# Six-axis industrial robot arm

**Who needs it**
- Small metal shops and the integrators who serve them. They order from a catalogue, and their own fitters install and repair the arm.
- It tends machines, welds and moves parts, in work that is too heavy or dull for a person.

**What it must do**
- Carry 12 kg at the tool flange.
- Reach 1.4 m from the base axis to the wrist centre.
- Turn at least ±150° on its base, to serve a machine on each side.
- Move at 200°/s or more on the first two axes, 240°/s on the third, and 400, 360 and 600°/s on the wrist axes.
- Return to a point within 0.1 mm.
- Hold its pose under load when the power fails.
- Know its position after two weeks switched off, without a homing run.
- Run 20,000 hours before an overhaul.

**Limits**
- Mass up to 180 kg without the cabinet, for a 200 kg shop crane.
- Feet within a floor plate 600 mm square.
- Indoors, 5 to 40 °C, with metal dust but no washing down.

**What it must fit**
- Tools to ISO 9409-1-50-4-M6.
- M16 floor anchors.
- Our existing control cabinet: three-phase drives at 230 V, 24 V for brakes, 5 V for encoders.
- ISO 10218-1: mechanical stops on the three main axes, effective at full speed, load and reach.

**Business**
- 150 arms a year.
- Works cost below 15,000 euro without the cabinet.
- We are a machine builder with our own machining shop. We cannot grind gears, and no tool for a single part may cost more than 10,000 euro.

---

The axes are J1 to J6, counted from the floor.

## Reach and the weight it brings

1. **Lengths.** J2 lies 195 mm off J1 and 380 mm above the floor. An upper arm of 565 mm and a forearm of 635 mm bring the wrist centre to 1,395 mm. The flange is 175 mm further.

2. **Load cases.** I take the payload as 120 N in the flange face. At full stretch it asks 120 × 1.375 = 165 N m of J2, 120 × 0.81 = 97 N m of J3 and 120 × 0.175 = 21 N m of J5. With the links' own weight I estimate 500, 190 and 25 N m, still to be tested.

3. **J2 without a balancing spring.** A 2 kW motor gives 6.4 × 121 = 774 N m, or 620 after losses. A 1 kW motor would give 310 and need a spring for the rest. The larger motor is simpler, and J1 uses the same type.

4. **J3 motor in the elbow.** Its 4.3 kg cost J2 only 4.3 × 9.81 × 0.565 = 24 N m. A rod drive from the shoulder would save that, but add joints and limit the fold.

## Turning without play

5. **Reducers.** Planetary gearheads with 3 arc minutes of play would let the flange move 1.2 mm about J2. J1 to J3 therefore get cycloidal reducers and J4 to J6 strain wave units, bought with the main bearings that carry the links.

6. **J1 beside its axis.** A motor on the axis would push the cables outside, round the whole turn. So the motor stands 105 mm off, and a 24:81 gear pair drives a hollow 32.54:1 reducer. We cannot grind gears, so the pair is bought with the reducer.

7. **A narrow wrist.** On its own axis the J5 motor would reach 42 + 36 + 110 = 188 mm from the middle. It lies 140 mm back instead, with a 24:36 belt, and each side is 107 mm wide over its cover. The J4 motor sits 90 mm above the forearm's line and drives by belt, which leaves that axis hollow for cables. J6 is driven directly.

| Axis | Needs, N m | Rated / peak, N m |
|---|---|---|
| J1 | 670 when accelerating (estimate) | 490 / 1,225 |
| J2 | 500 | 620 / 1,800 |
| J3 | 190 | 265 / 790 |
| J4 | 24 (estimate) | 51 / 127 |
| J5 | 25 | 33 / 73 |
| J6 | no weight, with the load centred | 22 / 66 |

The J4 unit's bearing takes 580 N m of tilt. The payload's share is 120 × 0.607 = 73 N m; a crash asks far more, as told under Stops.

8. **Holding and remembering.** Every motor has a brake. J2 holds 12 × 121 = 1,450 N m and J3 holds 4 × 105 = 420. Multi-turn encoders keep their count from two lithium cells behind a door in the base.

## Links that are light, stiff and affordable

9. **Cast aluminium links.** In iron the links would weigh 2.6 times as much, and J2 has only 120 N m to spare. Dies exceed the tool limit. Milling the upper arm would start from a 30 kg block and could not leave a closed box. Sand casting in A356, heat treated, does both jobs.

10. **A closed upper arm.** It is 78 mm thick with 8 mm side walls, and closed between its end windows. I estimate an open tray at a third of its stiffness in twist. The cable plugs need a window in the back, 104 × 142 mm, with corners of 50 mm radius to keep the stress down.

11. **An iron base on three feet.** The base does not move, so ductile iron costs no torque. Three feet spread the anchors beyond the drum.

## Stopping 460 joules

12. **J2 and J3.** A steel dog on the arm meets polyurethane buffers 1° past each limit. Stretched, loaded and at full speed, J2 carries an estimated 460 J. Its buffer holds 114 cm³, so it takes 4 J/cm³. J3's 165 J meet 47 cm³.

13. **J1.** A 25 mm steel pin in the base meets a dog on the turret. The drive's peak is 1,225 / 0.136 = 9 kN. At most 64 mm above the seat, it bends the pin with 9,000 × 64 / 1,534 = 375 MPa, and tempered 42CrMo4 yields at about 750. A crash at speed bends it.

## Cables past six joints

14. The loom rises through a 49 mm tube in J1, passes J2 outside in a sleeve and enters the upper arm on the J2 axis. It loops over J3 and runs through J4. Hollow reducers at J2 and J3 would hide it, but cost more. Thin single wires twist along J5. Plug pairs under the arm's hatch, the elbow's belly cover and the far wrist cover let a fitter change one section.

## Making

- **Sand cast, then milled:** base, turret, upper arm, elbow, belly cover, forearm tube, fork, wrist body and wrist covers. They need draft, about 3 mm of stock on machined faces, and openings large enough to carry the cores.
- **Turned:** shafts, forearm hub, J5 bearing cap, motor adapters, pulleys, spacers, trunnion, cable tubes, tool flange and stop pin. Round registers centre the links.
- **Milled from solid:** J4 drive housing, J1 stop dog and buffers.
- **Flame or plasma cut from plate:** J2 and J3 stop dogs and blocks, with the blocks then milled to thickness.
- **Laser cut, some bent once:** brackets, cover plates, load rings and motor plate.
- **Printed:** belt hatch, belt guard and cell cradle, since 150 a year do not repay a mould.
- **Cut from sheet:** gaskets and foam collar. The battery board is etched.
- **Bought:** motors, reducers, J1 gears, bearings, belts, seals, connectors, pins and screws.

## Assembly and service

1. Press the stop pin into the base. Fit the J1 reducer and dog to the turret, then screw the turret on from below.
2. Add the J1 motor, then the J2 reducer, stop block and motor.
3. Hang the upper arm, then the elbow, which is built on the bench.
4. Build the wrist with the forearm tube on the bench, and screw it to the forearm hub.
5. Lay the looms, tie the boot over J1 to its loom, close the covers, fill with grease and draw off a fifth, since warm grease needs the air.
6. Set each axis to zero with a 5 mm gauge pin or key. For J2, J3 and J5 a gland plate or the far wrist cover comes off for this.

## Check against the brief

- **12 kg:** met at the flange face, by estimate. J5 reaches its rating with the load's centre about 70 mm off the flange; beyond that the load must be lighter.
- **Reach 1.4 m:** met as rounded; exactly 1,395 mm.
- **±150° at the base:** met, ±170°.
- **Speeds:** met, 240, 240, 285, 480, 412 and 705°/s. J3 then uses 4,990 of its motor's 5,000 rpm.
- **0.1 mm:** to be tested. Play in the J1 gears, 0.16 mm at 81 mm radius, becomes 0.095 mm at the stretched flange when J1 reverses. That leaves 0.005 mm for all else, so the pair must be bought with less play and the reducers' lost motion worked out.
- **Holding the pose:** met by the brakes, J2 and J3 as above. J4 and J5 hold through their belts, with 1.3 × 62.5 = 81 and 1.3 × 75 = 98 N m against 24 and 25.
- **Two weeks off:** to be tested.
- **20,000 hours:** not yet met, and to be tested. I estimate ±55 MPa at the plug window's edge, where the casting bears about 60 for 500 million cycles. A crack there could drop the arm, so the wall round the window must be thickened to a casting's usual margin. By how much has to be worked out, and J2 carries the weight. The lives of reducers, belts and looms aren't shown either, and need a sum over a work cycle.
- **180 kg:** met by estimate, 150 kg; to be weighed.
- **600 mm plate:** met, as the feet lie within a 500 mm circle. The cable elbow stands out 308 mm from the axis, above the floor.
- **Dust and temperature:** to be tested. The loom twists in the foam collar, which alone would not seal the base. So the collar carries a rubber boot, tied to the loom just under the bracket above, where loom and turret turn together.
- **Stops:** not yet met, and to be tested. I estimate that a crash into the J2 or J3 stop tilts the J4 bearing with up to 1,300 N m, against its rated 580, which could drop the forearm. Both axes' buffers must brake over at least (1,300 − 190) / (580 − 190) = 2.85 times the way, as the weight's share, at most J3's 190 N m, stays, and that costs travel. A bent J1 pin can only be renewed with the turret off. Whether it stops the arm at full speed, load and reach, and how far that tilts the J4 bearing, is still to be worked out; J1 needs a buffer if either fails, and a pin that comes out with the turret on. At the end of J3's buffer stroke the wrist passes the shoulder's grease plug by under 3 mm. Tolerances and the links' give can use that up, so the folded limit must move back.
- **Tool flange, anchors and cabinet:** met, with six 18 mm holes for M16, and motors, brakes and encoders for 230, 24 and 5 V. Tools centre in the 31.5 mm recess or on the standard's 63 mm step; a plain 85 mm disc would serve only the first kind. The step is 7 mm high, and J6's zero notch lies in the disc behind it.
- **15,000 euro:** not costed; this must be done before release, also for each casting's pattern and core boxes, against the 10,000 euro limit. Exposed catalogue motors, shared motor types, sand castings and the outside loom serve it.

The model that follows doesn't yet have the thicker wall round the plug window, the longer braking way of the J2 and J3 buffers, J3's folded limit moved back, a J1 pin that comes out with the turret on or J1 gears with less play, and must not be released until they are made and tested.

design.py (build123d, millimetres) builds the pieces and their assembly, and ends with product, the parts list, where each made piece names the folder of its shop programs. Its other words: bodies: what moves as one, the first standing still; joins: how the copies of a body hold; joints: a tree, each at 0 in the pose drawn; couples: gears, screws, belts and cables; order: each copy with the way it comes from, and how far; show: about six seconds of the product at work; stands: false if it is held, hung or bolted down; mounted: what a wall, door or bench holds; yearly: how many are made in a year; spec: the ratings, loads, sizes and flows of such a product; drives: what moves each axis; tools: tool points with their payload; unit: two parts of one bought reducer or screw; harnesses: wires and cables with their ends, holds and runs, cut to length; tolerances: datums, sizes and fits that matter, by piece. Part 1 of 5:

FILE: design.py
"""Six-axis industrial robot arm, 12 kg payload, 1.4 m reach. Millimetres and degrees."""

import functools
import math
from bisect import bisect
from itertools import accumulate
from typing import NamedTuple

from build123d import *


# ------------------------------------------------------------------ kinds of feature

class Holes(NamedTuple):
    """Round cuts, from `above` over a face to `depth` under it. kind: drill, tap, ream, flat (spot face, counterbore) or seat (H7, with a lead-in).
    taper: the width and depth of a lead-in that isn't the usual one."""
    face: Plane
    kind: str
    d: float
    depth: float = 0
    spots: tuple = ((0, 0),)
    above: float = 0
    through: bool = False
    taper: tuple = ()


class Flat(NamedTuple):
    """Milled rectangles with round corners, from `above` over a face to `depth` under it."""
    face: Plane
    length: float
    width: float
    radius: float
    depth: float = 0
    spots: tuple = ((0, 0),)
    above: float = 0


class Turned(NamedTuple):
    """A stepped round piece along Z from `start`: each step outside and inside is (diameter, where it ends).
    tapers: for a corner at (diameter, z), the width and length of a taper that takes the chamfer's place."""
    start: float
    outside: list
    inside: list = []
    chamfer: float = 0.5
    tapers: dict = {}


class Motor(NamedTuple):
    """A servo motor: flange face at z = 0, shaft toward -z; stator, brake and encoder end at the three lengths."""
    frame: float
    corners: float
    flange: float
    pilot: float
    pilot_length: float
    circle: float
    screw: float
    shaft: float
    shaft_length: float
    stator: float
    brake: float
    length: float
    encoder: float


class Reducer(NamedTuple):
    """A reducer with its own output bearing: output face at z = 0, input toward +z. Screw rings are (circle, count, thread, first angle).
    cranks: the circle and the clear size of the three crank bores, through which grease passes a cycloidal unit."""
    output: float
    length: float
    pilot: float
    case: tuple
    flange_d: float
    flange: tuple
    case_ring: tuple
    output_ring: tuple
    cranks: tuple = ()


class Stop(NamedTuple):
    """A stop block: a curved foot under some of a reducer's case screws, and a lug with a buffer on each side. The dog meets the buffers at the two angles `faces`.
    A buffer is a sector between two radii, so thick and so many degrees long."""
    reducer: Reducer
    screws: int
    foot: float
    radii: tuple
    thick: float
    buffer: float
    faces: tuple


UP, DOWN, NEAR, FAR, FORE, AFT = (0, 0, 1), (0, 0, -1), (0, -1, 0), (0, 1, 0), (-1, 0, 0), (1, 0, 0)


def facing(way, x=0, y=0, z=0):
    """The plane through a point that looks that way."""
    return Plane((x, y, z), x_dir=(0, 1, 0) if way[0] else (1, 0, 0), z_dir=way)


def polar(radius, angle):
    return radius * math.cos(math.radians(angle)), radius * math.sin(math.radians(angle))


def ring(circle, count, first=0):
    return tuple(polar(circle / 2, first + 360 * k / count) for k in range(count))


def grid(along, across):
    return tuple((u * along / 2, v * across / 2) for u, v in ((1, 1), (-1, 1), (-1, -1), (1, -1)))


def tapped_ring(face, pattern, depth, through=False):
    circle, count, thread, first = pattern
    return Holes(face, "tap", thread, depth, ring(circle, count, first), through=through)


def clear_ring(face, pattern, depth):
    circle, count, thread, first = pattern
    return Holes(face, "drill", CLEARANCE[thread], depth, ring(circle, count, first), through=True)


def motor_ring(motor):
    return motor.circle, 4, motor.screw, 45


def dowel_hole(face, dowel, spot):
    """The reamed hole for one half of a dowel."""
    return Holes(face, "ream", dowel[0], dowel[1] / 2, (spot,))


def output_dowel(face, reducer):
    """The dowel that clocks a link on a reducer's output, between two of its screws."""
    circle, _, thread, _ = reducer.output_ring
    return dowel_hole(face, LARGE_DOWEL if thread > 6 else DOWEL, (-circle / 2, 0))


def grease_outlet(reducer, z, edge):
    """The way out of a reducer on the upper arm: a recess over its crank bores, a hole in that, and from the arm's rear edge a spot face, a cross hole and its thread."""
    (circle, clear), side = reducer.cranks, facing(AFT, edge, OUTPUT_Y + 13, z)
    seat = facing(NEAR, 0, OUTPUT_Y, z)
    return (Holes(seat, "flat", circle + clear + 4, 3), Holes(seat, "drill", 10, 14, ((circle / 2, 0),)),
            Holes(side, "flat", 17, above=5), Holes(side, "drill", TAP_DRILL[8], edge - circle / 2), Holes(side, "tap", 8, 12))


def zero_notch(face, x, y, depth):
    """A radial notch for the gauge key, on one of the face's axes."""
    return Flat(face, *((16, ZERO) if x else (ZERO, 16)), ZERO / 2, depth, ((x, y),))


# ------------------------------------------------------------------ axes and links

J2_X, J2_Z = -195, 380
UPPER_ARM, FOREARM, HAND = 565, 635, 175
BASE_TURN, LEAN, WRIST_TILT = 17, 28.5, 90
J1_RANGE, J2_BACK, J2_FORWARD = 170, 90, 150  # the stops of J2 use up their stroke before the upper arm meets turret or base
J3_FOLDED, J3_OPEN = 37, 250  # between upper arm and forearm; the stop uses up its stroke before the wrist meets the shoulder
OVERRUN = 1  # from a limit to its buffer
J4_RANGE, J5_RANGE, J6_RANGE = 200, 130, 360  # the controller's limits; only J1 to J3 have stops behind theirs
J3_X, J3_Z = J2_X + polar(UPPER_ARM, LEAN)[1], J2_Z + polar(UPPER_ARM, LEAN)[0]
ARM_Y = 130  # the upper arm's near face

BASE = Rot(0, 0, BASE_TURN)
ARM = Pos(J2_X, 0, J2_Z) * Rot(0, LEAN, 0)
ELBOW = Pos(J3_X, 0, J3_Z)
WRIST = Pos(J3_X - FOREARM, 0, J3_Z)

# ------------------------------------------------------------------ shop standards

STOCK, SKIM, PRINT = 3, 2, 25  # machining stock on castings; depth of spot faces; length of core prints
PLAY, WIDE_PLAY = 0.04, 0.12  # off a spigot; off a wide one in a milled seat
TIGHT, PRESSED, LEAD_IN = 0.012, 0.07, 0.5  # on a large bearing's journal and off its seat; on a pressed tube; at a seat's mouth
SNUG, BONDED, DRIVEN = 0.006, 0.02, 0.045  # on a small bearing's journal (k5); on its seat, for retaining compound; on a steel pin in iron (s6)
DOWEL, LARGE_DOWEL, DOG_DOWEL, J2_DOG_DOWEL = (5, 10), (8, 20), (8, 40), (10, 50)  # two diamond pins, and two of ISO 2338
# A dowel beside a spigot is a diamond pin: its two lands clock the link, and leave the distance to the spigot free by 0.01 x its diameter each way
DIAMOND_LAND, DIAMOND_FLANK, DOWEL_EDGE = 1, 30, 0.6
DIAMOND_PRESS, DIAMOND_PLAY = 0.02, 0.02  # its shank (p6) is over its size, and its head (f7) under
EDGE_BREAK = 0.3  # the programs take this off the cut edges that a hand or a loom meets; they are drawn sharp
ZERO = 5  # each axis has two holes or two notches of this size, one in each link: a gauge pin or key through both masters its encoder
ZERO_PLUG = (5.6, 8, 8, 4)  # shank, its length, head, its height; it shuts a zero hole that leads into a closed link, and comes out for mastering
END_FLOAT, SLIDING = 0.5, 0.03  # beside a bearing whose shaft is located elsewhere; on the seat of a ring that floats (G7)
DRILL_POINT = 140
PITCH = {3: 0.5, 4: 0.7, 5: 0.8, 6: 1, 8: 1.25, 10: 1.5, 12: 1, 14: 1.5, 16: 1.5, 25: 1.5, 32: 1.5}
TAP_DRILL = {3: 2.5, 4: 3.3, 5: 4.2, 6: 5, 8: 6.8, 10: 8.5, 14: 12.5, 25: 23.5}
CLEARANCE = {3: 3.4, 4: 4.5, 5: 5.5, 6: 6.6, 8: 9, 10: 11}
CAP_HEAD = {3: (5.5, 2.5), 4: (7, 3), 5: (8.5, 4), 6: (10, 5), 8: (13, 6), 10: (16, 8)}  # ISO 4762: head, socket
BUTTON_HEAD = {3: (5.7, 2), 4: (7.6, 2.5), 5: (9.5, 3), 6: (10.5, 4), 8: (14, 5)}  # ISO 7380
WASHER = {4: (4.3, 9, 0.8), 8: (8.4, 16, 1.6)}  # ISO 7089: bore, outside, thickness
KEY = {14: (5, 2), 16: (5, 2), 22: (6, 2.5)}  # DIN 6885, by shaft: width, height over the shaft
KEY_ROOM = 0.3
CORD, CORD_GROOVE, CORD_STRETCH = 2, (2.7, 1.6), 1.027  # O-rings on pilots; groove width and depth; the groove's root over the ring's bore
CASE_RING_Z, MOTOR_RING_Z = 5, -3.5  # middles of their grooves, from the flange
CASE_RAMP, MOTOR_RAMP = ((length * math.tan(math.radians(20)), length) for length in (3, 2))  # lead-ins of 20 degrees, whose mouths are wider than the rings
THIN_SHEET, SHEET, RING_PLATE, PLATE, J3_STOP_PLATE, J2_STOP_PLATE = 1.9, 3.04, 4.76, 6.35, 38.1, 50.8
BEND = 2 * THIN_SHEET  # its outer radius on the brake
END_WASHER, END_GAP = (5.3, 20, 2), 0.5  # bore, outside, thickness; the shaft ends so far short of it
GASKET_T, GASKET_FITTED = 1, 0.85

# ------------------------------------------------------------------ drives

MOTOR_2000 = Motor(130, 168, 12, 110, 6, 145, 8, 22, 55, 112, 156, 206, 92)
MOTOR_1000 = Motor(86, 114, 10, 80, 6, 100, 6, 16, 35, 108, 150, 175, 74)
MOTOR_400 = Motor(60, 80, 7, 50, 3, 70, 5, 14, 30, 82, 116, 133, 60)
MOTOR_200 = Motor(60, 80, 7, 50, 3, 70, 5, 14, 30, 60, 93, 110, 52)
J2_STOP_AT, J3_STOP_AT = -62.5, 167.5  # middles of the stop blocks' feet, from +X toward +Z
CYCLO_50C = Reducer(150, 68, 182, (10, 60), 222, (24, 44), (202, 8, 10, 22.5), (120, 8, 10, 22.5), (89, 10))
CYCLO_80E = Reducer(160, 88, 190, (14, 80), 222, (34, 56), (206, 16, 8, J2_STOP_AT - 3.5 * 22.5), (128, 12, 10, 15), (76, 14))
CYCLO_42N = Reducer(112, 64, 133, (10, 60), 159, (32, 50), (146, 12, 6, J3_STOP_AT - 2.5 * 30), (88, 12, 8, 15), (52, 10))
WAVE_32 = Reducer(102, 36, 114, (6, 44), 142, (6, 24), (132, 12, 5, 15), (84, 8, 6, 22.5))
WAVE_20 = Reducer(56, 25, 72, (2, 36), 93, (26, 36), (82, 8, 5, 22.5), (44, 8, 5, 22.5))
J1_RATIO, J2_RATIO, J3_RATIO, WAVE_RATIO = 32.54, 121, 105, 50
MODULE, PINION_TEETH, CENTRE_TEETH, BACKLASH, GEAR_FACE = 2, 24, 81, 0.08, 18
BELT_PITCH, BELT_LINE, BELT_WIDTH, BELT_BACK = 5, 0.57, 9, 1.7  # HTD 5M
PULLEY_FACE, PULLEY_RIM = 11, 1.5
GROOVE_R, GROOVE_DEPTH, GROOVE_FLARE, GROOVE_TIP = 1.6, 2.2, 7, 0.5  # ISO 13050 H5M: root radius, depth, flank angle, tip radius
MOTOR_TEETH, J4_TEETH, J5_TEETH = 24, 30, 36
J1_CENTRES, J4_CENTRES, J5_CENTRES = MODULE * (PINION_TEETH + CENTRE_TEETH) / 2, 90, 140
BEARING_6803, BEARING_6814 = (17, 26, 5), (70, 90, 10)
LIP_SEAL, J1_HOLLOW = (55, 68, 8), 57

J1_OUTPUT_Z, J1_MOTOR_Z, GEAR_Z, GEAR_BEARING_Z, SEAL_Z = 136, 268, 213, 235, 247
OUTPUT_Y, J2_MOTOR_Y, J3_MOTOR_Y = ARM_Y + 4, 12, 52
J4_OUTPUT_X, J4_MOTOR_X, J4_BELT_X = -203, -45, -141
J5_OUTPUT_Y, J5_BELT_Y, J6_OUTPUT_Z, J6_MOTOR_Z = -42, -87, -157, -109
J1_SEAT_Z = J1_OUTPUT_Z + CYCLO_50C.flange[1]
J2_SEAT_Y, J3_SEAT_Y = OUTPUT_Y - CYCLO_80E.flange[1], J3_MOTOR_Y + 12
J4_SEAT_X, CHEEK_Y = J4_OUTPUT_X + WAVE_32.flange[1], WAVE_20.flange[0] - J5_OUTPUT_Y

J1_UNIT, J1_MOTOR = Pos(0, 0, J1_OUTPUT_Z), Pos(0, -J1_CENTRES, J1_MOTOR_Z)
J2_UNIT = facing(NEAR, J2_X, OUTPUT_Y, J2_Z).location
J2_MOTOR = facing(NEAR, J2_X, J2_MOTOR_Y, J2_Z).location * Rot(0, 0, -90)
J3_UNIT, J3_MOTOR = ELBOW * facing(NEAR, y=OUTPUT_Y).location, ELBOW * facing(NEAR, y=J3_MOTOR_Y).location * Rot(0, 0, 180)
J4_UNIT = ELBOW * facing(AFT, J4_OUTPUT_X).location
J4_MOTOR = ELBOW * facing(AFT, J4_MOTOR_X, 0, J4_CENTRES).location * Rot(0, 0, 180)
J5_UNIT, J5_MOTOR = WRIST * facing(NEAR, y=J5_OUTPUT_Y).location, WRIST * facing(FAR, J5_CENTRES, -CHEEK_Y).location
J6_UNIT, J6_MOTOR = WRIST * Pos(0, 0, J6_OUTPUT_Z), WRIST * Pos(0, 0, J6_MOTOR_Z)
POWER_SOCKET, ENCODER_SOCKET, PLUG_LENGTH, PLUG_INSERT = facing(AFT, 87, 0, 90), facing(AFT, 65, 0, 186), 88, 56  # MIL-DTL-5015 shell 20
# The J3 and J4 motors come with leads, which leave a sealed block on their side.
J3_LEAD_BLOCK, J4_LEAD_BLOCK, LEAD_BLOCK_WIDTH = facing(UP, 50, 0, 118), Plane((37.5, -8, 62), x_dir=AFT, z_dir=(0, *polar(1, -30))), 30
REAR_SOCKETS, SOCKET_PITCH = facing(UP, -18, 0, MOTOR_200.length), 15
MOTOR_TIE_TAP = Holes(facing(UP, z=MOTOR_200.length), "tap", 4, 8)

# ------------------------------------------------------------------ base; its +X points to the connector

DRUM_D, DRUM_H, DRUM_WALL, RIM_D, RIM_H = 356, 150, 11, 372, 16
DECK_Z, DECK_UNDER, DISH_D, HUB_UNDER = 142, 125, 314, 116
FEET, FOOT_REACH, FOOT_WIDTH, FOOT_H = (0, 123, -123), 242, 124, 22
GUSSET_PITCH, GUSSET_T, GUSSET_H = 96, 12, 112
ANCHOR_X, ANCHOR_PITCH = 214, 40
ANCHORS = tuple(polar(math.hypot(ANCHOR_X, ANCHOR_PITCH / 2), a + s * math.degrees(math.atan2(ANCHOR_PITCH / 2, ANCHOR_X))) for a in FEET for s in (-1, 1))
# The J1 stop pin stands free over its seat: it bears the drive's peak elastically, and in a crash at speed it bends and is renewed
STOP_R, STOP_PIN_D, STOP_PIN_Z, STOP_SEAT_Z, STOP_PIN_TOP, STOP_BOSS = 136, 25, 65, 108, 172, (64, 10)
STOP_PIN = Turned(0, [(STOP_PIN_D + DRIVEN, STOP_SEAT_Z - STOP_PIN_Z + 20), (STOP_PIN_D - 2, STOP_PIN_TOP - STOP_PIN_Z)], [], 1)
SOCKET_FACE, SOCKET_SIZE, SOCKET_FLANGE, SOCKET_H = facing(AFT, 186, 0, 111), (43, 93), 4, 12  # size 10B bulkhead housing
DOOR_FACE, DOOR_SIZE = facing(FORE, -176, 0, 61), (108, 84)
FLOOR_FACE, FLOOR_D = facing(DOWN, z=6), 338
BRACKET_H, BRACKET_WIDTH, BRACKET_NECK, BRACKET_HEAD, BRACKET_FOOT = 96, 40, 16, 12, 28
BRACKET_HOLES = ((-11, 20), (11, 20))
BASE_BRACKET = facing(DOWN, 100, -11, HUB_UNDER)
SIDE_SCREWS_AT = -68
SIDE_SCREW_FACE = Plane((*polar(175, SIDE_SCREWS_AT), 0), x_dir=UP, z_dir=(*polar(1, SIDE_SCREWS_AT), 0))

BASE_SOLE = Holes(facing(DOWN), "flat", 2 * FOOT_REACH + 24, above=STOCK)
FLOOR_RECESS = Holes(FLOOR_FACE, "flat", FLOOR_D + 2, above=6)
FLOOR_TAPS = tapped_ring(FLOOR_FACE, (320, 6, 5, 30), 10)
HUB_FACE = Holes(facing(DOWN, z=HUB_UNDER), "flat", 166, above=STOCK)
EARTH_PAD = Flat(HUB_FACE.face, 66, 86, 10, spots=((94, 3),), above=STOCK)
BASE_BORE = Holes(facing(DOWN, z=HUB_UNDER), "flat", 52, J1_OUTPUT_Z - HUB_UNDER)
J1_OUTPUT_HOLES = clear_ring(facing(DOWN, z=HUB_UNDER), CYCLO_50C.output_ring, DECK_Z - HUB_UNDER)
BASE_BRACKET_TAPS = Holes(BASE_BRACKET, "tap", 5, 11, BRACKET_HOLES)
EARTH_TAP = Holes(facing(DOWN, 94, 24, HUB_UNDER), "tap", 5, 11, tuple((21 - 14 * k, 0) for k in range(4)))
J1_OUTPUT_FACE = Holes(facing(UP, z=DECK_Z - SKIM), "flat", 170, above=SKIM)
J1_OUTPUT_SEAT = Holes(J1_OUTPUT_FACE.face, "seat", CYCLO_50C.output, DECK_Z - SKIM - J1_OUTPUT_Z)
TUBE_SEAT = Holes(facing(UP, z=J1_OUTPUT_Z), "seat", 68, 4)
J1_DOWEL = output_dowel(facing(UP, z=J1_OUTPUT_Z), CYCLO_50C)
# Grease passes each main reducer from its motor side to its output. Under J1 a ring groove gathers it, and a way through a rib drains it at the drum
GREASE_GROOVE = Turned(J1_OUTPUT_Z - 7, [(sum(CYCLO_50C.cranks), J1_OUTPUT_Z)], [(CYCLO_50C.cranks[0] - CYCLO_50C.cranks[1], J1_OUTPUT_Z)], 0)
J1_DRAIN_AT, DRAIN_PLUG = 45, (19, 3, 12)  # DIN 908: collar, its height, length of the thread
J1_DRAIN_FACE = Holes(Plane((*polar(170, J1_DRAIN_AT), 126), x_dir=UP, z_dir=(*polar(1, J1_DRAIN_AT), 0)), "flat", 22, above=7)
J1_DRAIN_TAP = Holes(J1_DRAIN_FACE.face, "tap", 14, 15)
J1_DRAIN_WAY = Holes(J1_DRAIN_FACE.face, "drill", TAP_DRILL[14], 125)
J1_SUMP = Holes(facing(UP, z=J1_OUTPUT_Z), "flat", 9, 15, (polar(CYCLO_50C.cranks[0] / 2, J1_DRAIN_AT),))
STOP_PIN_SEAT = Holes(facing(UP, 0, STOP_R, STOP_SEAT_Z), "seat", STOP_PIN_D, STOP_SEAT_Z - STOP_PIN_Z)
STOP_PIN_ROOM = Holes(STOP_PIN_SEAT.face, "flat", 42, above=DRUM_H - STOP_SEAT_Z)
STOP_PIN_KNOCKOUT = Holes(facing(UP, 0, STOP_R, STOP_PIN_Z), "drill", 11, STOP_BOSS[1], through=True)
ANCHOR_FACES = Holes(facing(UP, z=FOOT_H - SKIM), "flat", 32, 0, ANCHORS, SKIM)
ANCHOR_HOLES = Holes(facing(DOWN), "drill", 18, FOOT_H, ANCHORS, through=True)
FOOT_DOWELS = Holes(facing(DOWN), "ream", 10, 10, tuple(polar(195, a) for a in FEET[1:]))
SOCKET_PAD_TOP, DOOR_PAD_TOP = 159, 107
PAD_STOCK = 4.5  # at the foot of the drafted pads
SOCKET_FLAT = Flat(SOCKET_FACE, 68, 108, 10, above=PAD_STOCK)
SOCKET_INSERT = (34, 60, 5)
SOCKET_WINDOW = Flat(SOCKET_FACE, SOCKET_INSERT[0] + 2, SOCKET_INSERT[1] + 3, 5, 24)
SOCKET_THROAT = Flat(SOCKET_FACE.offset(-SOCKET_WINDOW.depth), SOCKET_INSERT[0], 30, 8, 22, ((0, 7),))  # in the deck, behind the upper contacts
BASE_ZERO = zero_notch(facing(UP, z=SOCKET_PAD_TOP), 172, 0, 5)
SOCKET_TAPS = Holes(SOCKET_FACE, "tap", 4, 10, grid(32, 83))
DOOR_FLAT = Flat(DOOR_FACE, 140, 100, 10, spots=((0, -7),), above=8)
DOOR_WINDOW = Flat(DOOR_FACE, 86, 68, 8, 20)
DOOR_TAPS = Holes(DOOR_FACE, "tap", 4, 8, grid(98, 66))
SIDE_SCREW_FACES = Holes(SIDE_SCREW_FACE, "flat", 14, 0, ((39, 0), (133, 0)), 4)
SIDE_SCREW_TAPS = Holes(SIDE_SCREW_FACE, "tap", 6, 11, SIDE_SCREW_FACES.spots)

BOARD_SIZE, BOARD_T, BOARD_AT, BOARD_PITCH, STANDOFF_H = (78, 26), 1.6, (0, 18), 68, 8
CELL_D, CELL_LENGTH, CRADLE_AT, CRADLE_WALL, CELL_LEADS = 14.5, 50.5, (0, -14), 2, 18  # ER14505
PAIR = ((-BOARD_PITCH / 2, 0), (BOARD_PITCH / 2, 0))
CELL_ROOM = (CELL_LENGTH + 0.6, 2 * CELL_D + 0.6, CELL_D + 0.3)
DOOR = BASE * DOOR_FACE.location * Pos(0, 0, GASKET_FITTED + THIN_SHEET) * Rot(180, 0, 0)  # its z runs into the base
BOARD, CRADLE = DOOR * Pos(*BOARD_AT, STANDOFF_H), DOOR * Pos(*CRADLE_AT, THIN_SHEET)
CELLS = [CRADLE * facing(AFT, -CELL_LENGTH / 2, side * CELL_D / 2, CELL_D / 2).location for side in (-1, 1)]

# ------------------------------------------------------------------ turret

SKIRT_D, SKIRT_Z, SKIRT_TOP, SKIRT_WALL, CEILING_Z = 328, 152, 252, 11, 236
PAD_WIDTH, PAD_FRONT, PAD_UNDER = 140, -171, 213
BARREL_D, BARREL_LIP_D, BARREL_Y, RECESS_D = 240, 233, -40, 198
WEB_Y, WEB_T, WEB_R, WEB_SLOPE = 44, 24, 116, 37
BUTTRESSES, BUTTRESS_TOE = (-20, 40), 108
LEDGE_Y, LEDGE_R, LEDGE_Z = 73, 120, 210  # behind the web the skirt steps down round the J1 reducer, under the upper arm and its stop
TURRET_BRACKETS = [Plane((-20, 0, J1_MOTOR_Z), x_dir=FAR, z_dir=UP), Plane((50, 22, J1_MOTOR_Z), x_dir=FORE, z_dir=UP)]
PAD_TIE = Plane(facing(NEAR, 45, PAD_FRONT + 0.5, 243).location * Rot(0, 0, -130))

SKIRT_FACE = Holes(facing(DOWN, z=SKIRT_Z), "flat", SKIRT_D + 20, above=STOCK)
J1_CASE_FACE = Holes(facing(DOWN, z=J1_SEAT_Z), "flat", 300, above=STOCK)
J1_CASE_SEAT = Holes(J1_CASE_FACE.face, "seat", CYCLO_50C.pilot, 18, taper=CASE_RAMP)
J1_CASE_TAPS = tapped_ring(J1_CASE_FACE.face, CYCLO_50C.case_ring, 23)
GEAR_BEARING_FACE = Holes(facing(DOWN, z=GEAR_BEARING_Z), "flat", 120, above=STOCK)
GEAR_BEARING_SEAT = Holes(GEAR_BEARING_FACE.face, "seat", BEARING_6814[1] - TIGHT, BEARING_6814[2] + END_FLOAT)
GEAR_BEARING_RELIEF = Holes(facing(DOWN, z=SEAL_Z), "flat", 84, above=2)
SEAL_SEAT = Holes(GEAR_BEARING_RELIEF.face, "seat", LIP_SEAL[1], LIP_SEAL[2])
J1_DOG_FOOT, J1_DOG_T, J1_DOG_TONGUE, J1_DOG_SUNK = (84, 30, 10), 18, (18, 20, 3), 12  # tongue: thickness, height, root radius
J1_DOG_BED = facing(DOWN, 0, 5 - STOP_R, J1_SEAT_Z + J1_DOG_SUNK)
J1_DOG_POCKET = Flat(J1_DOG_BED.offset(J1_DOG_SUNK), J1_DOG_FOOT[0] + 2 * WIDE_PLAY, J1_DOG_FOOT[1] + 2 * WIDE_PLAY, J1_DOG_FOOT[2], J1_DOG_SUNK)
J1_DOG_TAPS = Holes(J1_DOG_BED, "tap", 10, 25, ((-31, 0), (31, 0)))
TURRET_ZERO = zero_notch(SKIRT_FACE.face, SKIRT_D / 2 + 4, 0, 9)
J1_MOTOR_FLAT = Flat(Plane(J1_MOTOR), PAD_WIDTH + 2, 144, 10, spots=((0, -4),), above=STOCK)
BRACKET_FLAT = Flat(facing(UP, 8, -14, J1_MOTOR_Z), 146, 76, 10, above=STOCK)
J1_MOTOR_SEAT = Holes(Plane(J1_MOTOR), "seat", MOTOR_2000.pilot, 7, taper=MOTOR_RAMP)
PINION_ROOM = Holes(Plane(J1_MOTOR), "flat", 60, 68)
J1_MOTOR_TAPS = tapped_ring(Plane(J1_MOTOR), motor_ring(MOTOR_2000), 20)
TURRET_BORE = Holes(facing(UP, z=J1_MOTOR_Z), "flat", 58, 14, above=STOCK)
TURRET_BRACKET_TAPS = [Holes(face, "tap", 5, 11, BRACKET_HOLES) for face in TURRET_BRACKETS]
PAD_TIE_FLAT = Flat(facing(NEAR, *PAD_TIE.from_local_coords((8, 0))), 36, 38, 6, above=2)
PAD_TIE_TAP = Holes(PAD_TIE, "tap", 4, 9)
J1_GREASE_TAP = Holes(facing(UP, z=J1_MOTOR_Z), "tap", 8, 12, ((58, -20), (-54, -30)))  # inlet and relief
J1_GREASE_WAY = Holes(J1_GREASE_TAP.face, "drill", TAP_DRILL[8], 36, J1_GREASE_TAP.spots, through=True)
J2_CASE_FACE = Holes(facing(FAR, J2_X, J2_SEAT_Y, J2_Z), "flat", BARREL_D + 4, above=STOCK)
J2_CASE_SEAT = Holes(J2_CASE_FACE.face, "seat", CYCLO_80E.pilot, 26, taper=CASE_RAMP)
J2_CASE_TAPS = tapped_ring(J2_CASE_FACE.face, (*CYCLO_80E.case_ring[:3], -CYCLO_80E.case_ring[3]), 21)
J2_ZERO_AT = polar(115, 55)  # with the upper arm upright
SHOULDER_ZERO = Holes(J2_CASE_FACE.face, "ream", ZERO, 10, ((J2_ZERO_AT[0], -J2_ZERO_AT[1]),))
J2_MOTOR_FACE = Holes(facing(NEAR, J2_X, J2_MOTOR_Y, J2_Z), "flat", 176, above=STOCK)
J2_MOTOR_SEAT = Holes(J2_MOTOR_FACE.face, "seat", MOTOR_2000.pilot, 7, taper=MOTOR_RAMP)
J2_MOTOR_TAPS = tapped_ring(J2_MOTOR_FACE.face, motor_ring(MOTOR_2000), 20)
J2_GREASE_FACE = Holes(facing(FORE, J2_X - 118, 46, J2_Z - 14), "flat", 17, above=4)
J2_GREASE_TAP = Holes(J2_GREASE_FACE.face, "tap", 8, 12)
J2_GREASE_WAY = Holes(J2_GREASE_FACE.face, "drill", TAP_DRILL[8], 38, through=True)
J2_DRAIN_FACE, J2_DRAIN_TAP, J2_DRAIN_WAY = (port._replace(face=facing(DOWN, J2_X - 14, 46, J2_Z - 118)) for port in (J2_GREASE_FACE, J2_GREASE_TAP, J2_GREASE_WAY))
CLAMP_FACE = Holes(Plane((0, 165, 171), x_dir=FORE, z_dir=FAR), "flat", 17, above=STOCK)
CLAMP_TAP = Holes(CLAMP_FACE.face, "tap", 6, 13, through=True)

J1_TUBE = Turned(-TUBE_SEAT.depth, [(TUBE_SEAT.d - WIDE_PLAY, -0.2), (J1_HOLLOW - WIDE_PLAY, 10), (LIP_SEAL[0], 120)], [(49, 120)], 1)
J1_TUBE_RING_Z = 5
DUST_COLLAR = (28, 60, 10)  # bore, outside, thickness; it keeps the loom on the axis and off the tube
LOOM_BOOT, LOOM_BOOT_X = (32, 35, 68), -1.5  # bore, outside, length, before its tie gathers it; it stands on the collar, round the loom's way to the bracket above
GEAR_RING = (92, 6, 5, 0)
CENTRE_GEAR = Turned(0, [(MODULE * (CENTRE_TEETH + 2), GEAR_FACE), (75, GEAR_BEARING_Z - GEAR_Z), (BEARING_6814[0] + TIGHT, 32)], [(66, 4), (58, 32)])
GEAR_HOLES = clear_ring(facing(UP, z=GEAR_FACE), GEAR_RING, GEAR_FACE)
GEAR_COUNTERBORES = Holes(facing(UP, z=12.5), "flat", 10, 0, GEAR_HOLES.spots, 5.5)
SHAFT_ROOT, SMALL_ROOT = 8, 4  # the shoulders of a large and a small motor's shaft, from the flange
PINION_LENGTH = MOTOR_2000.shaft_length - SHAFT_ROOT + 1
PINION = Turned(0, [(MODULE * (PINION_TEETH + 2), GEAR_FACE + 2), (36, PINION_LENGTH)], [(MOTOR_2000.shaft, PINION_LENGTH)])
PINION_AT = J1_MOTOR * Pos(0, 0, -SHAFT_ROOT - PINION_LENGTH)
GEAR_AT = Pos(0, 0, GEAR_Z) * Rot(0, 0, 90)

# ------------------------------------------------------------------ upper arm; its Z runs from J2 to J3

ARM_ROOT_R, ARM_WAIST, ARM_TOP_R = 96, (82, 300), 78
ARM_T, ARM_WALL, ARM_FLOOR, ARM_HUB, ARM_EDGE = 78, 8, 9, 24, 13
ARM_BACK = facing(FAR, y=ARM_Y + ARM_T)
ARM_BOX, ARM_LAP = (122, 460), 32  # the casting is a closed box between its end windows, whose plates lap over it so far
ARM_TIES = (88, 301, 496)
# The looms part at eight plug pairs, which stand in a holder under a hatch of their own; its window has round ends, as the arm's twist passes it
PLUG_WINDOW_Z, PLUG_WINDOW, PLUG_HATCH = 341, (104, 142, 50), 173
PLUG_HATCH_SCREWS = tuple((x, along - PLUG_WINDOW_Z) for x in (-63, 63) for along in (-75, 0, 75))
HOLDER_FACE, HOLDER, HOLDER_HOLES = facing(FAR, 0, ARM_Y + ARM_HUB, 376), (92, 22, 46), ((-30, 14), (30, 14))  # width, foot, height
HOLDER_PITCH, HOLDER_ROWS = 22, ((17, (14.4, 10.2)), (37, (13.5, 7.5)))  # height and cut-out for Mini-Fit 2x3 and Micro-Fit 2x4 housings with panel ears
ROOT_SCREWS = ((-48, 71), (48, 71), (-84, -32), (84, -32), (-80, -136), (80, -136))
END_SCREWS = ((-71, -446), (71, -446), (-69, -540), (69, -540), (-38, -622), (38, -622))
J3_ZERO_R, J3_ZERO_ARM, J3_ZERO_ELBOW = 135, 20, 25  # off the arm's and the forearm's lines, with 45 degrees between these

ARM_RIM = Flat(ARM_BACK, 260, 800, 32, spots=((0, -275),), above=STOCK)
ARM_RIM_TAPS = Holes(ARM_BACK, "tap", 5, 11, ROOT_SCREWS + END_SCREWS)
PLUG_HATCH_TAPS = Holes(ARM_BACK, "tap", 5, ARM_WALL, PLUG_HATCH_SCREWS, through=True)
J2_HEAD_FACE = Holes(facing(FAR, y=ARM_Y + ARM_HUB), "flat", 150, above=STOCK)
J3_HEAD_FACE = Holes(facing(FAR, 0, ARM_Y + ARM_HUB, UPPER_ARM), "flat", 108, above=STOCK)
J2_OUTPUT_HOLES = clear_ring(facing(NEAR, y=OUTPUT_Y), CYCLO_80E.output_ring, ARM_Y + ARM_HUB - OUTPUT_Y)
J3_OUTPUT_HOLES = clear_ring(facing(NEAR, 0, OUTPUT_Y, UPPER_ARM), CYCLO_42N.output_ring, J2_OUTPUT_HOLES.depth)
J2_DOWEL, J3_DOWEL = output_dowel(J2_OUTPUT_HOLES.face, CYCLO_80E), output_dowel(J3_OUTPUT_HOLES.face, CYCLO_42N)
ARM_TIE_FLATS = Flat(J2_HEAD_FACE.face, 112, 42, 10, spots=((0, 23 - ARM_BOX[0]), (0, -25 - ARM_BOX[1])), above=STOCK)
ARM_TIE_TAPS = Holes(J2_HEAD_FACE.face, "tap", 4, 9, tuple((0, -z) for z in ARM_TIES))
ARM_EARTH_TAP = Holes(J2_HEAD_FACE.face, "tap", 5, 11, ((30, -6 - ARM_TIES[1]), (-46, -ARM_TIES[2])))
HOLDER_TAPS = Holes(HOLDER_FACE, "tap", 5, 11, HOLDER_HOLES)
WINDOW_BOSSES = Flat(J2_HEAD_FACE.face, 24, 40, 10, spots=((0, 8 - ARM_TIES[1]), ARM_EARTH_TAP.spots[0], *((x, y - HOLDER_FACE.origin.Z) for x, y in HOLDER_HOLES)), above=STOCK)
ARM_J2_ZERO = Holes(facing(NEAR, y=ARM_Y + 1), "ream", ZERO, ARM_HUB + STOCK, (J2_ZERO_AT,), 1, True)
ARM_J3_ZERO = Holes(facing(NEAR, 0, ARM_Y, UPPER_ARM), "ream", ZERO, ARM_HUB + STOCK, (polar(J3_ZERO_R, -90 - J3_ZERO_ARM),), through=True)
ARM_GAUGE_WAY = Holes(ARM_BACK, "drill", 9, ARM_WALL, [(x, -UPPER_ARM - z) for x, z in ARM_J3_ZERO.spots], through=True)
J2_OUTPUT_SEAT = Holes(facing(NEAR, y=ARM_Y), "seat", CYCLO_80E.output, OUTPUT_Y - ARM_Y)
J3_OUTPUT_SEAT = Holes(facing(NEAR, 0, ARM_Y, UPPER_ARM), "seat", CYCLO_42N.output, OUTPUT_Y - ARM_Y)
J2_OUTLET, J3_OUTLET = grease_outlet(CYCLO_80E, 0, ARM_ROOT_R - 4), grease_outlet(CYCLO_42N, UPPER_ARM, ARM_TOP_R - 2)
J2_DOG_FACE, J3_DOG_FACE = facing(NEAR, y=ARM_Y + 1), facing(NEAR, 0, ARM_Y + 1, UPPER_ARM)
J2_DOG_FLAT = Flat(J2_DOG_FACE, 200, 68, 10, spots=((0, 131),), above=1)
J3_DOG_FLAT = Flat(J3_DOG_FACE, 90, 96, 10, spots=((53, -80),), above=1)
J2_DOG_TAPS = Holes(J2_DOG_FACE, "tap", 10, ARM_HUB + STOCK, (polar(140, 80), polar(140, 100)), through=True)
J2_DOG_DOWELS = Holes(J2_DOG_FACE, "ream", J2_DOG_DOWEL[0], 18, (polar(148, 69), polar(148, 111)))
J3_DOG_TAPS = J2_DOG_TAPS._replace(face=J3_DOG_FACE, d=8, spots=(polar(102, -74), polar(102, -62)))
J3_DOG_DOWELS = Holes(J3_DOG_FACE, "ream", DOG_DOWEL[0], 14, (polar(113, -68), polar(94, -50)))
ARM_DOWEL_ZONE, DOG_DOWEL_ZONE = 0.04, 0.02  # position tolerance of the holes for these dowels, in the arm and in the dogs
OVERSIZE_REAMER = 0.03  # a stock size, for a slip fit on a bought dowel

J2_DOG, J3_DOG, J3_LUG = (116, 161, 90, 54), (85, 122, -57.5, 45), (85, 130, -44, 18)  # sectors: radii, middle, span
# At full speed, stretched and loaded, J2 carries 460 J and J3 165 J. Their buffers take that with about half their length, 13 and 11 degrees
J2_STOP = Stop(CYCLO_80E, 8, 112, J2_DOG[:2], 47, 24, (J2_DOG[2] + J2_DOG[3] / 2 + J2_FORWARD + OVERRUN - 360, J2_DOG[2] - J2_DOG[3] / 2 - J2_BACK - OVERRUN))
J3_STOP = Stop(CYCLO_42N, 6, 81, J3_DOG[:2], 36, 22, (J3_DOG[2] + J3_DOG[3] / 2 + J3_OPEN + OVERRUN - 90, J3_DOG[2] - J3_DOG[3] / 2 + J3_FOLDED - OVERRUN + 270))
STOP_Z, STOP_FOOT = 6, 19  # from the reducer's output face to the block; thickness of its foot
BUFFER_SCREW, BUFFER_HEAD = (6, 10, 5, 9.5), (10, 4.5)  # ISO 7379: shoulder, its length, thread, its length; the heads lie deeper than the buffers are squeezed

# ------------------------------------------------------------------ elbow; its origin is on J3

# x, bottom, top, far side, near side, fullness, widest line
EGG = [(-223, -74, 74, -74, 74, 2, 0), (-201, -76, 94, -79, 86, 2.1, 0), (-180, -78, 106, -83, 94, 2.2, 0), (-154, -80, 119, -86, 101, 2.3, 0),
       (-121, -84, 130, -88, 106, 2.4, 0), (-70, -91, 135, -88, 108, 2.5, 0), (-25, -92, 132, -86, 106, 2.5, 0), (6, -90, 123, -82, 100, 2.5, 0),
       (32, -85, 112, -75, 91, 2.5, 0), (57, -71, 93, -62, 75, 2.4, 0), (72, -55, 74, -49, 59, 2.3, 0), (83, -36, 50, -33, 40, 2.2, 0),
       (89, -17, 27, -17, 20, 2.1, 0), (91, -2, 10, -5, 6, 2, 0)]
EGG_WALL, NOSE_X, BULKHEAD_T, BELLY_Z = 6, -220, 14, -75
EYE_D, TRIM_LIP, TRIM_T, TOP_Z, TOP_SCREWS = 124, 3, 3, 140, ((-107, 0), (-38, 0))
J4_HOUSING_FACE, J4_OPENING = facing(AFT, J4_MOTOR_X - 12, 0, J4_CENTRES), (100, 68, 25)
HATCH_SLOPE = 24
HATCH_FACE = Plane(Pos(-153, 0, 120) * Rot(0, -HATCH_SLOPE, 0))
HATCH_SIZE, HATCH_T, HATCH_PITCH, HATCH_OPENING = (76, 64, 12), 5, 60, (38, 50, 6)
HATCH_SEAT = Flat(HATCH_FACE.offset(-8), HATCH_SIZE[0] + 1, HATCH_SIZE[1] + 1, HATCH_SIZE[2], above=10)
VENT_FACE = Plane(Pos(-208, 0, 88) * Rot(0, -42, 0))
GLAND_FACE = facing(FAR, -124, 90, 76)
BELLY = [(-213, -41, 41, -105, 0, 3, BELLY_Z + STOCK), (-138, -41, 41, -110, 0, 3.5, BELLY_Z + STOCK), (-72, -41, 41, -112, 0, 3.5, BELLY_Z + STOCK),
         (-20, -41, 41, -109, 0, 3.5, BELLY_Z + STOCK), (49, -41, 41, -104, 0, 3.5, BELLY_Z + STOCK)]
BELLY_ENDS, BELLY_WALL, BELLY_GRIP = dict(start=(41, "dome"), end=(41, "z")), 4, 29

NOSE_FACE = Holes(facing(FORE, NOSE_X), "flat", 180, above=STOCK)
J4_CASE_FACE = Holes(facing(FORE, J4_SEAT_X), "flat", WAVE_32.flange_d + 0.6, above=J4_SEAT_X - NOSE_X)
NOSE_ZERO = zero_notch(NOSE_FACE.face, 74, 0, 6)
J4_CASE_SEAT = Holes(J4_CASE_FACE.face, "seat", WAVE_32.pilot, BULKHEAD_T, through=True)
J4_CASE_TAPS = tapped_ring(J4_CASE_FACE.face, WAVE_32.case_ring, BULKHEAD_T, True)
J3_CASE_FACE = Holes(facing(FAR, y=J3_SEAT_Y), "flat", 175, above=26)
J3_ADAPTER_SEAT = Holes(J3_CASE_FACE.face, "seat", 124, 20, through=True)
J3_CASE_SPOTS = ring(*CYCLO_42N.case_ring[:2], -CYCLO_42N.case_ring[3])
J3_CASE_TAPS = Holes(J3_CASE_FACE.face, "tap", CYCLO_42N.case_ring[2], 15, J3_CASE_SPOTS[2:])
J3_TOP_TAPS = J3_CASE_TAPS._replace(depth=23, spots=J3_CASE_SPOTS[:2], through=True)  # they come out beside the J4 motor
ADAPTER_RING, ADAPTER_DOWEL_AT = (CYCLO_42N.case_ring[0], 2, 4, J3_STOP_AT + 30), polar(CYCLO_42N.case_ring[0] / 2, J3_STOP_AT)  # they hold the motor while the reducer goes on
J3_ADAPTER_TAPS = tapped_ring(J3_CASE_FACE.face, (*ADAPTER_RING[:3], -ADAPTER_RING[3]), 11)
J3_ADAPTER_DOWEL = dowel_hole(J3_CASE_FACE.face, DOWEL, (ADAPTER_DOWEL_AT[0], -ADAPTER_DOWEL_AT[1]))
ELBOW_ZERO_FACE = Holes(facing(FAR, y=GLAND_FACE.origin.Y), "flat", 20, 0, (polar(J3_ZERO_R, 180 - J3_ZERO_ELBOW),), STOCK)
ELBOW_ZERO = Holes(ELBOW_ZERO_FACE.face, "ream", ZERO, 10, ELBOW_ZERO_FACE.spots)
TIE_POST, ELBOW_POST = Turned(-16, [(18, -10), (12, 40)], [], 2), facing(FAR, -74, 24, 40)  # the loom is tied to a cast post on each side of J4
LEAD_POST = facing(NEAR, -86, -64, 34)  # and the J4 motor's leads to one on the near wall
GLAND_SPOT = Holes(GLAND_FACE, "flat", 44, above=STOCK)
GLAND_TAP = Holes(GLAND_FACE, "tap", 25, 28, through=True)
J4_HOUSING_FLAT = Flat(J4_HOUSING_FACE, 98, 66, 24, above=STOCK)
J4_HOUSING_WAY = Holes(J4_HOUSING_FACE, "flat", 48, 12, through=True)
J4_HOUSING_TAPS = Holes(J4_HOUSING_FACE, "tap", 8, 12, ((-39, -12), (39, 12)), through=True)
TOP_FACES = Holes(facing(UP, z=TOP_Z), "flat", 28, 0, TOP_SCREWS, STOCK)
TOP_TAPS = Holes(TOP_FACES.face, "tap", 8, 14, TOP_SCREWS, through=True)
BELLY_SEAT = Flat(facing(DOWN, -82, 0, BELLY_Z), 268, 87, 42, above=18)
BELLY_TAPS = Holes(facing(DOWN, z=BELLY_Z), "tap", 5, 12, ((-172, 0), (22, 0)), through=True)
ELBOW_EARTH_TAPS = Holes(BELLY_TAPS.face, "tap", 4, 12, ((6, -20), (6, 20)), through=True)
BELLY_RIM = Flat(facing(UP, -82, 0, BELLY_Z), 320, 110, 32, above=STOCK)
BELLY_HOLES = Holes(facing(UP, z=BELLY_Z), "drill", CLEARANCE[5], 31, BELLY_TAPS.spots, through=True)
BELLY_COUNTERBORES = Holes(facing(DOWN, z=BELLY_Z - BELLY_GRIP), "flat", 10, 0, BELLY_TAPS.spots, 6)
BELLY_DRAIN = Holes(facing(DOWN, BELLY[2][0], 0, BELLY[2][3]), "drill", 5.5, BELLY_WALL + 1, through=True)
BELLY_PLUG_FACE = Holes(facing(DOWN, -108, 0, -110), "flat", 10, above=3)
BELLY_PLUG_TAP = Holes(BELLY_PLUG_FACE.face, "tap", 5, 8, through=True)
HATCH_TAPS = Holes(HATCH_SEAT.face, "tap", 4, 8, ((-HATCH_PITCH / 2, 0), (HATCH_PITCH / 2, 0)), through=True)
VENT_HOLE = Holes(VENT_FACE, "drill", 10, 23, above=2, through=True)

J3_ADAPTER = Turned(CYCLO_42N.flange[1], [(CYCLO_42N.flange_d, OUTPUT_Y - J3_SEAT_Y), (J3_ADAPTER_SEAT.d - WIDE_PLAY, OUTPUT_Y - J3_MOTOR_Y)],
                    [(CYCLO_42N.pilot, CYCLO_42N.case[1] + END_GAP), (116, 65), (MOTOR_1000.pilot, OUTPUT_Y - J3_MOTOR_Y)],
                    tapers={(CYCLO_42N.pilot, CYCLO_42N.flange[1]): CASE_RAMP, (MOTOR_1000.pilot, OUTPUT_Y - J3_MOTOR_Y): MOTOR_RAMP})
J3_ADAPTER_HOLES = clear_ring(facing(UP, z=OUTPUT_Y - J3_SEAT_Y), CYCLO_42N.case_ring, 20)
J3_HOLDING_HOLES = clear_ring(J3_ADAPTER_HOLES.face, ADAPTER_RING, J3_ADAPTER_HOLES.depth)
J3_HOLDING_HEADS = Holes(facing(DOWN, z=J3_ADAPTER.start + 9), "flat", 8, 0, [(x, -y) for x, y in J3_HOLDING_HOLES.spots], 9)
J3_ADAPTER_PIN = dowel_hole(J3_ADAPTER_HOLES.face, DOWEL, ADAPTER_DOWEL_AT)
J3_MOTOR_TAPS = tapped_ring(facing(UP, z=OUTPUT_Y - J3_MOTOR_Y), motor_ring(MOTOR_1000), 11.5)
J3_PORTS_AT = J3_STOP_AT - 90  # grease inlet and outlet, between the case screws
J3_PORT_FACES = [Holes(Plane((*polar(79, a), 64), x_dir=UP, z_dir=(*polar(1, a), 0)), "flat", 11, above=1) for a in (J3_PORTS_AT, J3_PORTS_AT + 180)]
J3_PORT_WAYS = [Holes(spot.face, "drill", TAP_DRILL[6], 24) for spot in J3_PORT_FACES]
J3_PORT_TAPS = [Holes(spot.face, "tap", 6, 10) for spot in J3_PORT_FACES]

# The J4 drive, measured from its motor's flange
HOUSING_FLANGE, HOUSING_T, HOUSING_D, HOUSING_LENGTH, J4_BEARINGS_Z = (94, 62, 22), 12, 40, 72.5, -70
J4_PULLEY_Z = J4_BELT_X + PULLEY_FACE - J4_MOTOR_X

J4_SHAFT = Turned(J4_PULLEY_Z - PULLEY_FACE, [(14 - PLAY / 2, -73), (BEARING_6803[0] + SNUG, -60), (19.5, -38), (25, -6)], [(0, -32), (14, -6)])
J4_SHAFT_TAPS = Holes(facing(FORE, -12.5), "tap", 5, 6, ((0, 14), (0, 24)), through=True)
KEY_LENGTH = 8
J4_KEYSEAT = Flat(facing(AFT, 7, 0, J4_PULLEY_Z - 2), 5, KEY_LENGTH, 2.5, 3)
HOUSING_PILOT = Holes(facing(UP), "seat", MOTOR_400.pilot, 4)
HOUSING_ROOM = Holes(facing(UP), "flat", 30, 59)
HOUSING_BORE = Holes(facing(UP), "drill", 23, HOUSING_LENGTH, through=True)
HOUSING_TAPS = tapped_ring(facing(UP), motor_ring(MOTOR_400), HOUSING_T, True)
HOUSING_SLOTS = Flat(facing(UP), 9, 12, 4.5, HOUSING_T, J4_HOUSING_TAPS.spots)
HOUSING_SEAT = Holes(facing(UP, z=-HOUSING_ROOM.depth), "seat", BEARING_6803[1] + BONDED, END_FLOAT - J4_BEARINGS_Z - HOUSING_ROOM.depth)

# The belt guard, measured from its back wall toward the belt; it goes in through the belly
GUARD_FACE = Plane((-116, 0, 0), x_dir=NEAR, z_dir=FORE)
GUARD_WIDTH, GUARD_DEPTH, GUARD_TOP, GUARD_WALL = 62, 38, 112, 2
GUARD_EYE, GUARD_SLIT, GUARD_FOOT = 26, 11.5, (30, 38, 4)
GUARD_TAPS = Holes(facing(DOWN, -148, 0, BELLY_Z), "tap", 4, 10, ((0, -9), (0, 9)))

# The leads of J3 and J4 are screwed into four M12 panel sockets (IEC 61076-2), on a bracket right over the belly opening
SOCKET_BRACKET_AT, SOCKET_FOOT, SOCKET_FOOT_HOLES = Pos(-63, 2, BELLY_Z - THIN_SHEET), (30, 32), ((-8, 25), (8, 25))
PANEL_COLUMNS, PANEL_ROWS, PANEL_EDGE = (-34, 0), (55, 25), 13  # J3 and J4; power and encoder
PANEL_SOCKET, PANEL_HEXAGON = (16, 10, 12), (19, 3)  # thread in the panel, its length, length in front; across and thickness of flange and nut
M12_THREAD, POWER_PLUG, SIGNAL_PLUG, PLUG_SEAL = (12, 9), (18, 46), (15, 40), 8  # across and length
PLUG_WAY = (-36, 28, -53)  # the plugs are led in between the bracket and the J3 motor
SOCKET_BRACKET_TAPS = Holes(Plane(SOCKET_BRACKET_AT * facing(DOWN, z=THIN_SHEET).location), "tap", 4, 12, [(x, -y) for x, y in SOCKET_FOOT_HOLES], through=True)


def pulley_d(teeth):
    return teeth * BELT_PITCH / math.pi - 2 * BELT_LINE


MOTOR_PULLEY = Turned(-11, [(26, -PULLEY_RIM), (42, 0), (pulley_d(MOTOR_TEETH), PULLEY_FACE)], [(14, PULLEY_FACE)], 0.3)
PULLEY_TAP = Holes(facing(FORE, -13, 0, -6.5), "tap", 5, 6.5, through=True)
J4_PULLEY = Turned(-PULLEY_RIM - 2, [(52, 0), (pulley_d(J4_TEETH), PULLEY_FACE)], [(42, -PULLEY_RIM), (29, PULLEY_FACE)], 0.3)
J4_PULLEY_RING = (35.5, 4, 3, 45)
J4_PULLEY_HOLES = clear_ring(facing(UP, z=PULLEY_FACE), J4_PULLEY_RING, PULLEY_FACE + PULLEY_RIM)
J5_PULLEY = Turned(-2, [(61, 0), (pulley_d(J5_TEETH), PULLEY_FACE)], [(14, 0.5), (38, PULLEY_FACE)], 0.3)  # a cup, which brings the belt over its bearing
J5_PULLEY_RING = (24, 4, 3, 45)
J5_PULLEY_HOLES = clear_ring(facing(DOWN, z=J5_PULLEY.start), J5_PULLEY_RING, J5_PULLEY.inside[0][1] - J5_PULLEY.start)
J4_PULLEY_AT = J4_UNIT * Pos(0, 0, J4_BELT_X - J4_OUTPUT_X)
J5_PULLEY_AT = WRIST * facing(FAR, y=J5_BELT_Y - PULLEY_FACE).location
MOTOR_PULLEYS = [J4_MOTOR * facing(DOWN, z=J4_PULLEY_Z).location, WRIST * facing(NEAR, J5_CENTRES, J5_BELT_Y).location]

# ------------------------------------------------------------------ forearm; hub and tube are measured from the J4 output face

TUBE_D, TUBE_WALL, TUBE_ROOT, TUBE_FLARE, TUBE_FLARE_D = 109, 6, -18, 24, 141
NECK_X, SPIGOT_D, SPIGOT_LENGTH, SPIGOT_BORE = 248, 94, 26, 58  # the fork's neck, from the wrist centre
NECK_RING, NECK_GRIP, NECK_FLANGE, NECK_GAP = (76, 8, 6, 22.5), 36, 16, 0.2  # screws inside the tube draw the spigot's end onto a flange in the fork
TUBE_END = NECK_X - FOREARM - J4_OUTPUT_X
ROOT_RING, ROOT_GRIP, MOUNT_Z, MOUNT_D = (128, 12, 5, 15), 6, 58, 18
HUB = Turned(TUBE_ROOT - 4, [(104 - WIDE_PLAY, TUBE_ROOT), (138, 0), (WAVE_32.output + 10, 3)], [(38, TUBE_ROOT - 1), (28, 0), (WAVE_32.output, 3)])
HUB_TAPS = tapped_ring(facing(DOWN, z=TUBE_ROOT), ROOT_RING, 12)
HUB_HOLES = clear_ring(facing(DOWN, z=HUB.start), WAVE_32.output_ring, -HUB.start)
HUB_COUNTERBORES = Holes(facing(DOWN, z=-11), "flat", 11, 0, HUB_HOLES.spots, 11)
J4_DOWEL, HUB_DOWEL = output_dowel(facing(UP), WAVE_32), dowel_hole(HUB_TAPS.face, DOWEL, (-59, 0))
J4_TUBE = Turned(HUB.start, [(37, TUBE_ROOT - 1), (28 + PRESSED, 0), (26, 82)], [(22, 82)], 0.8)
ROOT_FACE = Holes(facing(UP, z=TUBE_ROOT), "flat", 160, above=STOCK)
ROOT_SEAT = Holes(ROOT_FACE.face, "seat", 104, 5)
ROOT_HOLES = clear_ring(ROOT_FACE.face, ROOT_RING, ROOT_GRIP)
ROOT_SCALLOPS = Holes(facing(DOWN, z=TUBE_ROOT - ROOT_GRIP), "flat", 9.5, 0, ROOT_HOLES.spots, 14)
ROOT_DOWEL, ROOT_ZERO = HUB_DOWEL._replace(face=ROOT_FACE.face), zero_notch(ROOT_FACE.face, 74, 0, 6)
MOUNT_FACES = Holes(facing(FAR, y=MOUNT_Z), "flat", 24, 0, ((0, 80), (0, 164)), STOCK)
MOUNT_TAPS = Holes(MOUNT_FACES.face, "tap", 6, 14, MOUNT_FACES.spots, through=True)
SPIGOT_TAPS = [Holes(facing(way, z=TUBE_END - SPIGOT_LENGTH / 2).offset(SPIGOT_D / 2), "tap", 5, 11) for way in (FAR, AFT, NEAR, FORE)]
SPIGOT_END = facing(DOWN, z=TUBE_END - SPIGOT_LENGTH)
SPIGOT_HOLES, SPIGOT_DOWEL = clear_ring(SPIGOT_END, NECK_RING, NECK_GRIP), dowel_hole(SPIGOT_END, DOWEL, (NECK_RING[0] / 2, 0))
SPIGOT_HEAD_FACE = Holes(facing(UP, z=SPIGOT_END.origin.Z + NECK_GRIP), "flat", 90, above=STOCK + 2)

# ------------------------------------------------------------------ fork, covers and wrist body; their origin is the wrist centre

CHEEK = [(-58, 63, 60), (85, 60, 600), (204, 51, 40)]  # corners of half the outline: x, height, radius
GAP_Y, THROAT = 52, [(92, 0), (92, 8), (118, 63)]
NECK = [(150, -64, 64, -52, 52, 5, 0), (180, -66, 66, -54, 54, 3.6, 0), (204, -66, 66, -55, 55, 2.6, 0), (220, -60, 60, -55, 55, 2.2, 0),
        (236, -55, 55, -55, 55, 2, 0), (NECK_X + STOCK, -55, 55, -55, 55, 2, 0)]
COVER = [(-STOCK, 0, 0), (5, 0.3, 0.8), (14, 0.8, 3.4), (24, 1.8, 10.5), (33, 5, 21), (38, 13, 29)]  # height, set in all round, set in at the back
COVER_ROOM = [(-STOCK - 1, 4.5, 5), (10, 5, 6.5), (22, 6, 15), (30, 9, 25), (34, 15, 32)]
CHEEK_SCREWS = ((-51, 0), (34, 51), (93, 49), (193, 0), (93, -49), (34, -51))
COVER_GRIP, COVER_BOSS = 13, 11
FRONT_GRIP = 23  # the head of a cover's front screw sits above the room for the J5 unit
MOTOR_PLATE, MOTOR_PLATE_SLOTS = (64, 93, 9), grid(40, 78)

NEAR_CHEEK, FAR_CHEEK = facing(NEAR, y=-CHEEK_Y), facing(FAR, y=CHEEK_Y)
CHEEK_FLATS = [Flat(face, 330, 160, 32, spots=((75, 0),), above=STOCK) for face in (NEAR_CHEEK, FAR_CHEEK)]
CHEEK_TAPS = [Holes(face, "tap", 3, 7.5, CHEEK_SCREWS) for face in (NEAR_CHEEK, FAR_CHEEK)]
J5_CASE_SEAT = Holes(NEAR_CHEEK, "seat", WAVE_20.pilot, CHEEK_Y - GAP_Y + 1, through=True)
J5_CASE_TAPS = tapped_ring(NEAR_CHEEK, WAVE_20.case_ring, J5_CASE_SEAT.depth, True)  # they come out behind the wrist body
MOTOR_PLATE_TAPS = Holes(facing(NEAR, J5_CENTRES, -CHEEK_Y), "tap", 4, 13, MOTOR_PLATE_SLOTS, through=True)
J5_BEARING_Y = 56  # its outer ring floats in a seat that is bored in line with the reducer's
J5_BEARING_SEAT = Holes(FAR_CHEEK, "seat", BEARING_6814[1] + SLIDING, CHEEK_Y - J5_BEARING_Y + END_FLOAT)
J5_BEARING_RELIEF = Holes(FAR_CHEEK, "flat", 84, CHEEK_Y - GAP_Y + 1, through=True)
CHEEK_TIE_TAP = Holes(facing(FAR, 53, CHEEK_Y), "tap", 4, 9)
FORK_EARTH_TAPS = Holes(FAR_CHEEK, "tap", 4, 10, ((92, -30), (92, 30)))
FORK_POST = facing(AFT, 168, 58, 10)  # in the far window
J5_ZERO_AT = ((0, 52),)  # with the hand square to the forearm
FORK_ZERO = Holes(FAR_CHEEK, "ream", ZERO, CHEEK_Y - GAP_Y + 1, J5_ZERO_AT, through=True)
NECK_FACE = Holes(facing(AFT, NECK_X - NECK_GAP), "flat", 130, above=STOCK + NECK_GAP)
NECK_SEAT = Holes(NECK_FACE.face, "seat", SPIGOT_D, SPIGOT_LENGTH - NECK_GAP)
NECK_TAPS = tapped_ring(facing(AFT, NECK_X - SPIGOT_LENGTH), NECK_RING, NECK_FLANGE, True)
NECK_DOWEL = SPIGOT_DOWEL._replace(face=NECK_TAPS.face)
NECK_SPOTS = [Holes(facing(way, NECK_X - SPIGOT_LENGTH / 2).offset(54), "flat", 11, above=4) for way in (UP, FAR, DOWN, NEAR)]
NECK_HOLES = [Holes(spot.face, "drill", CLEARANCE[5], 8, through=True) for spot in NECK_SPOTS]
FORK_MOUNT_FACE = Holes(facing(UP, 182, 0, MOUNT_Z), "flat", 24, above=STOCK)
FORK_MOUNT_TAP = Holes(FORK_MOUNT_FACE.face, "tap", 6, 14, through=True)
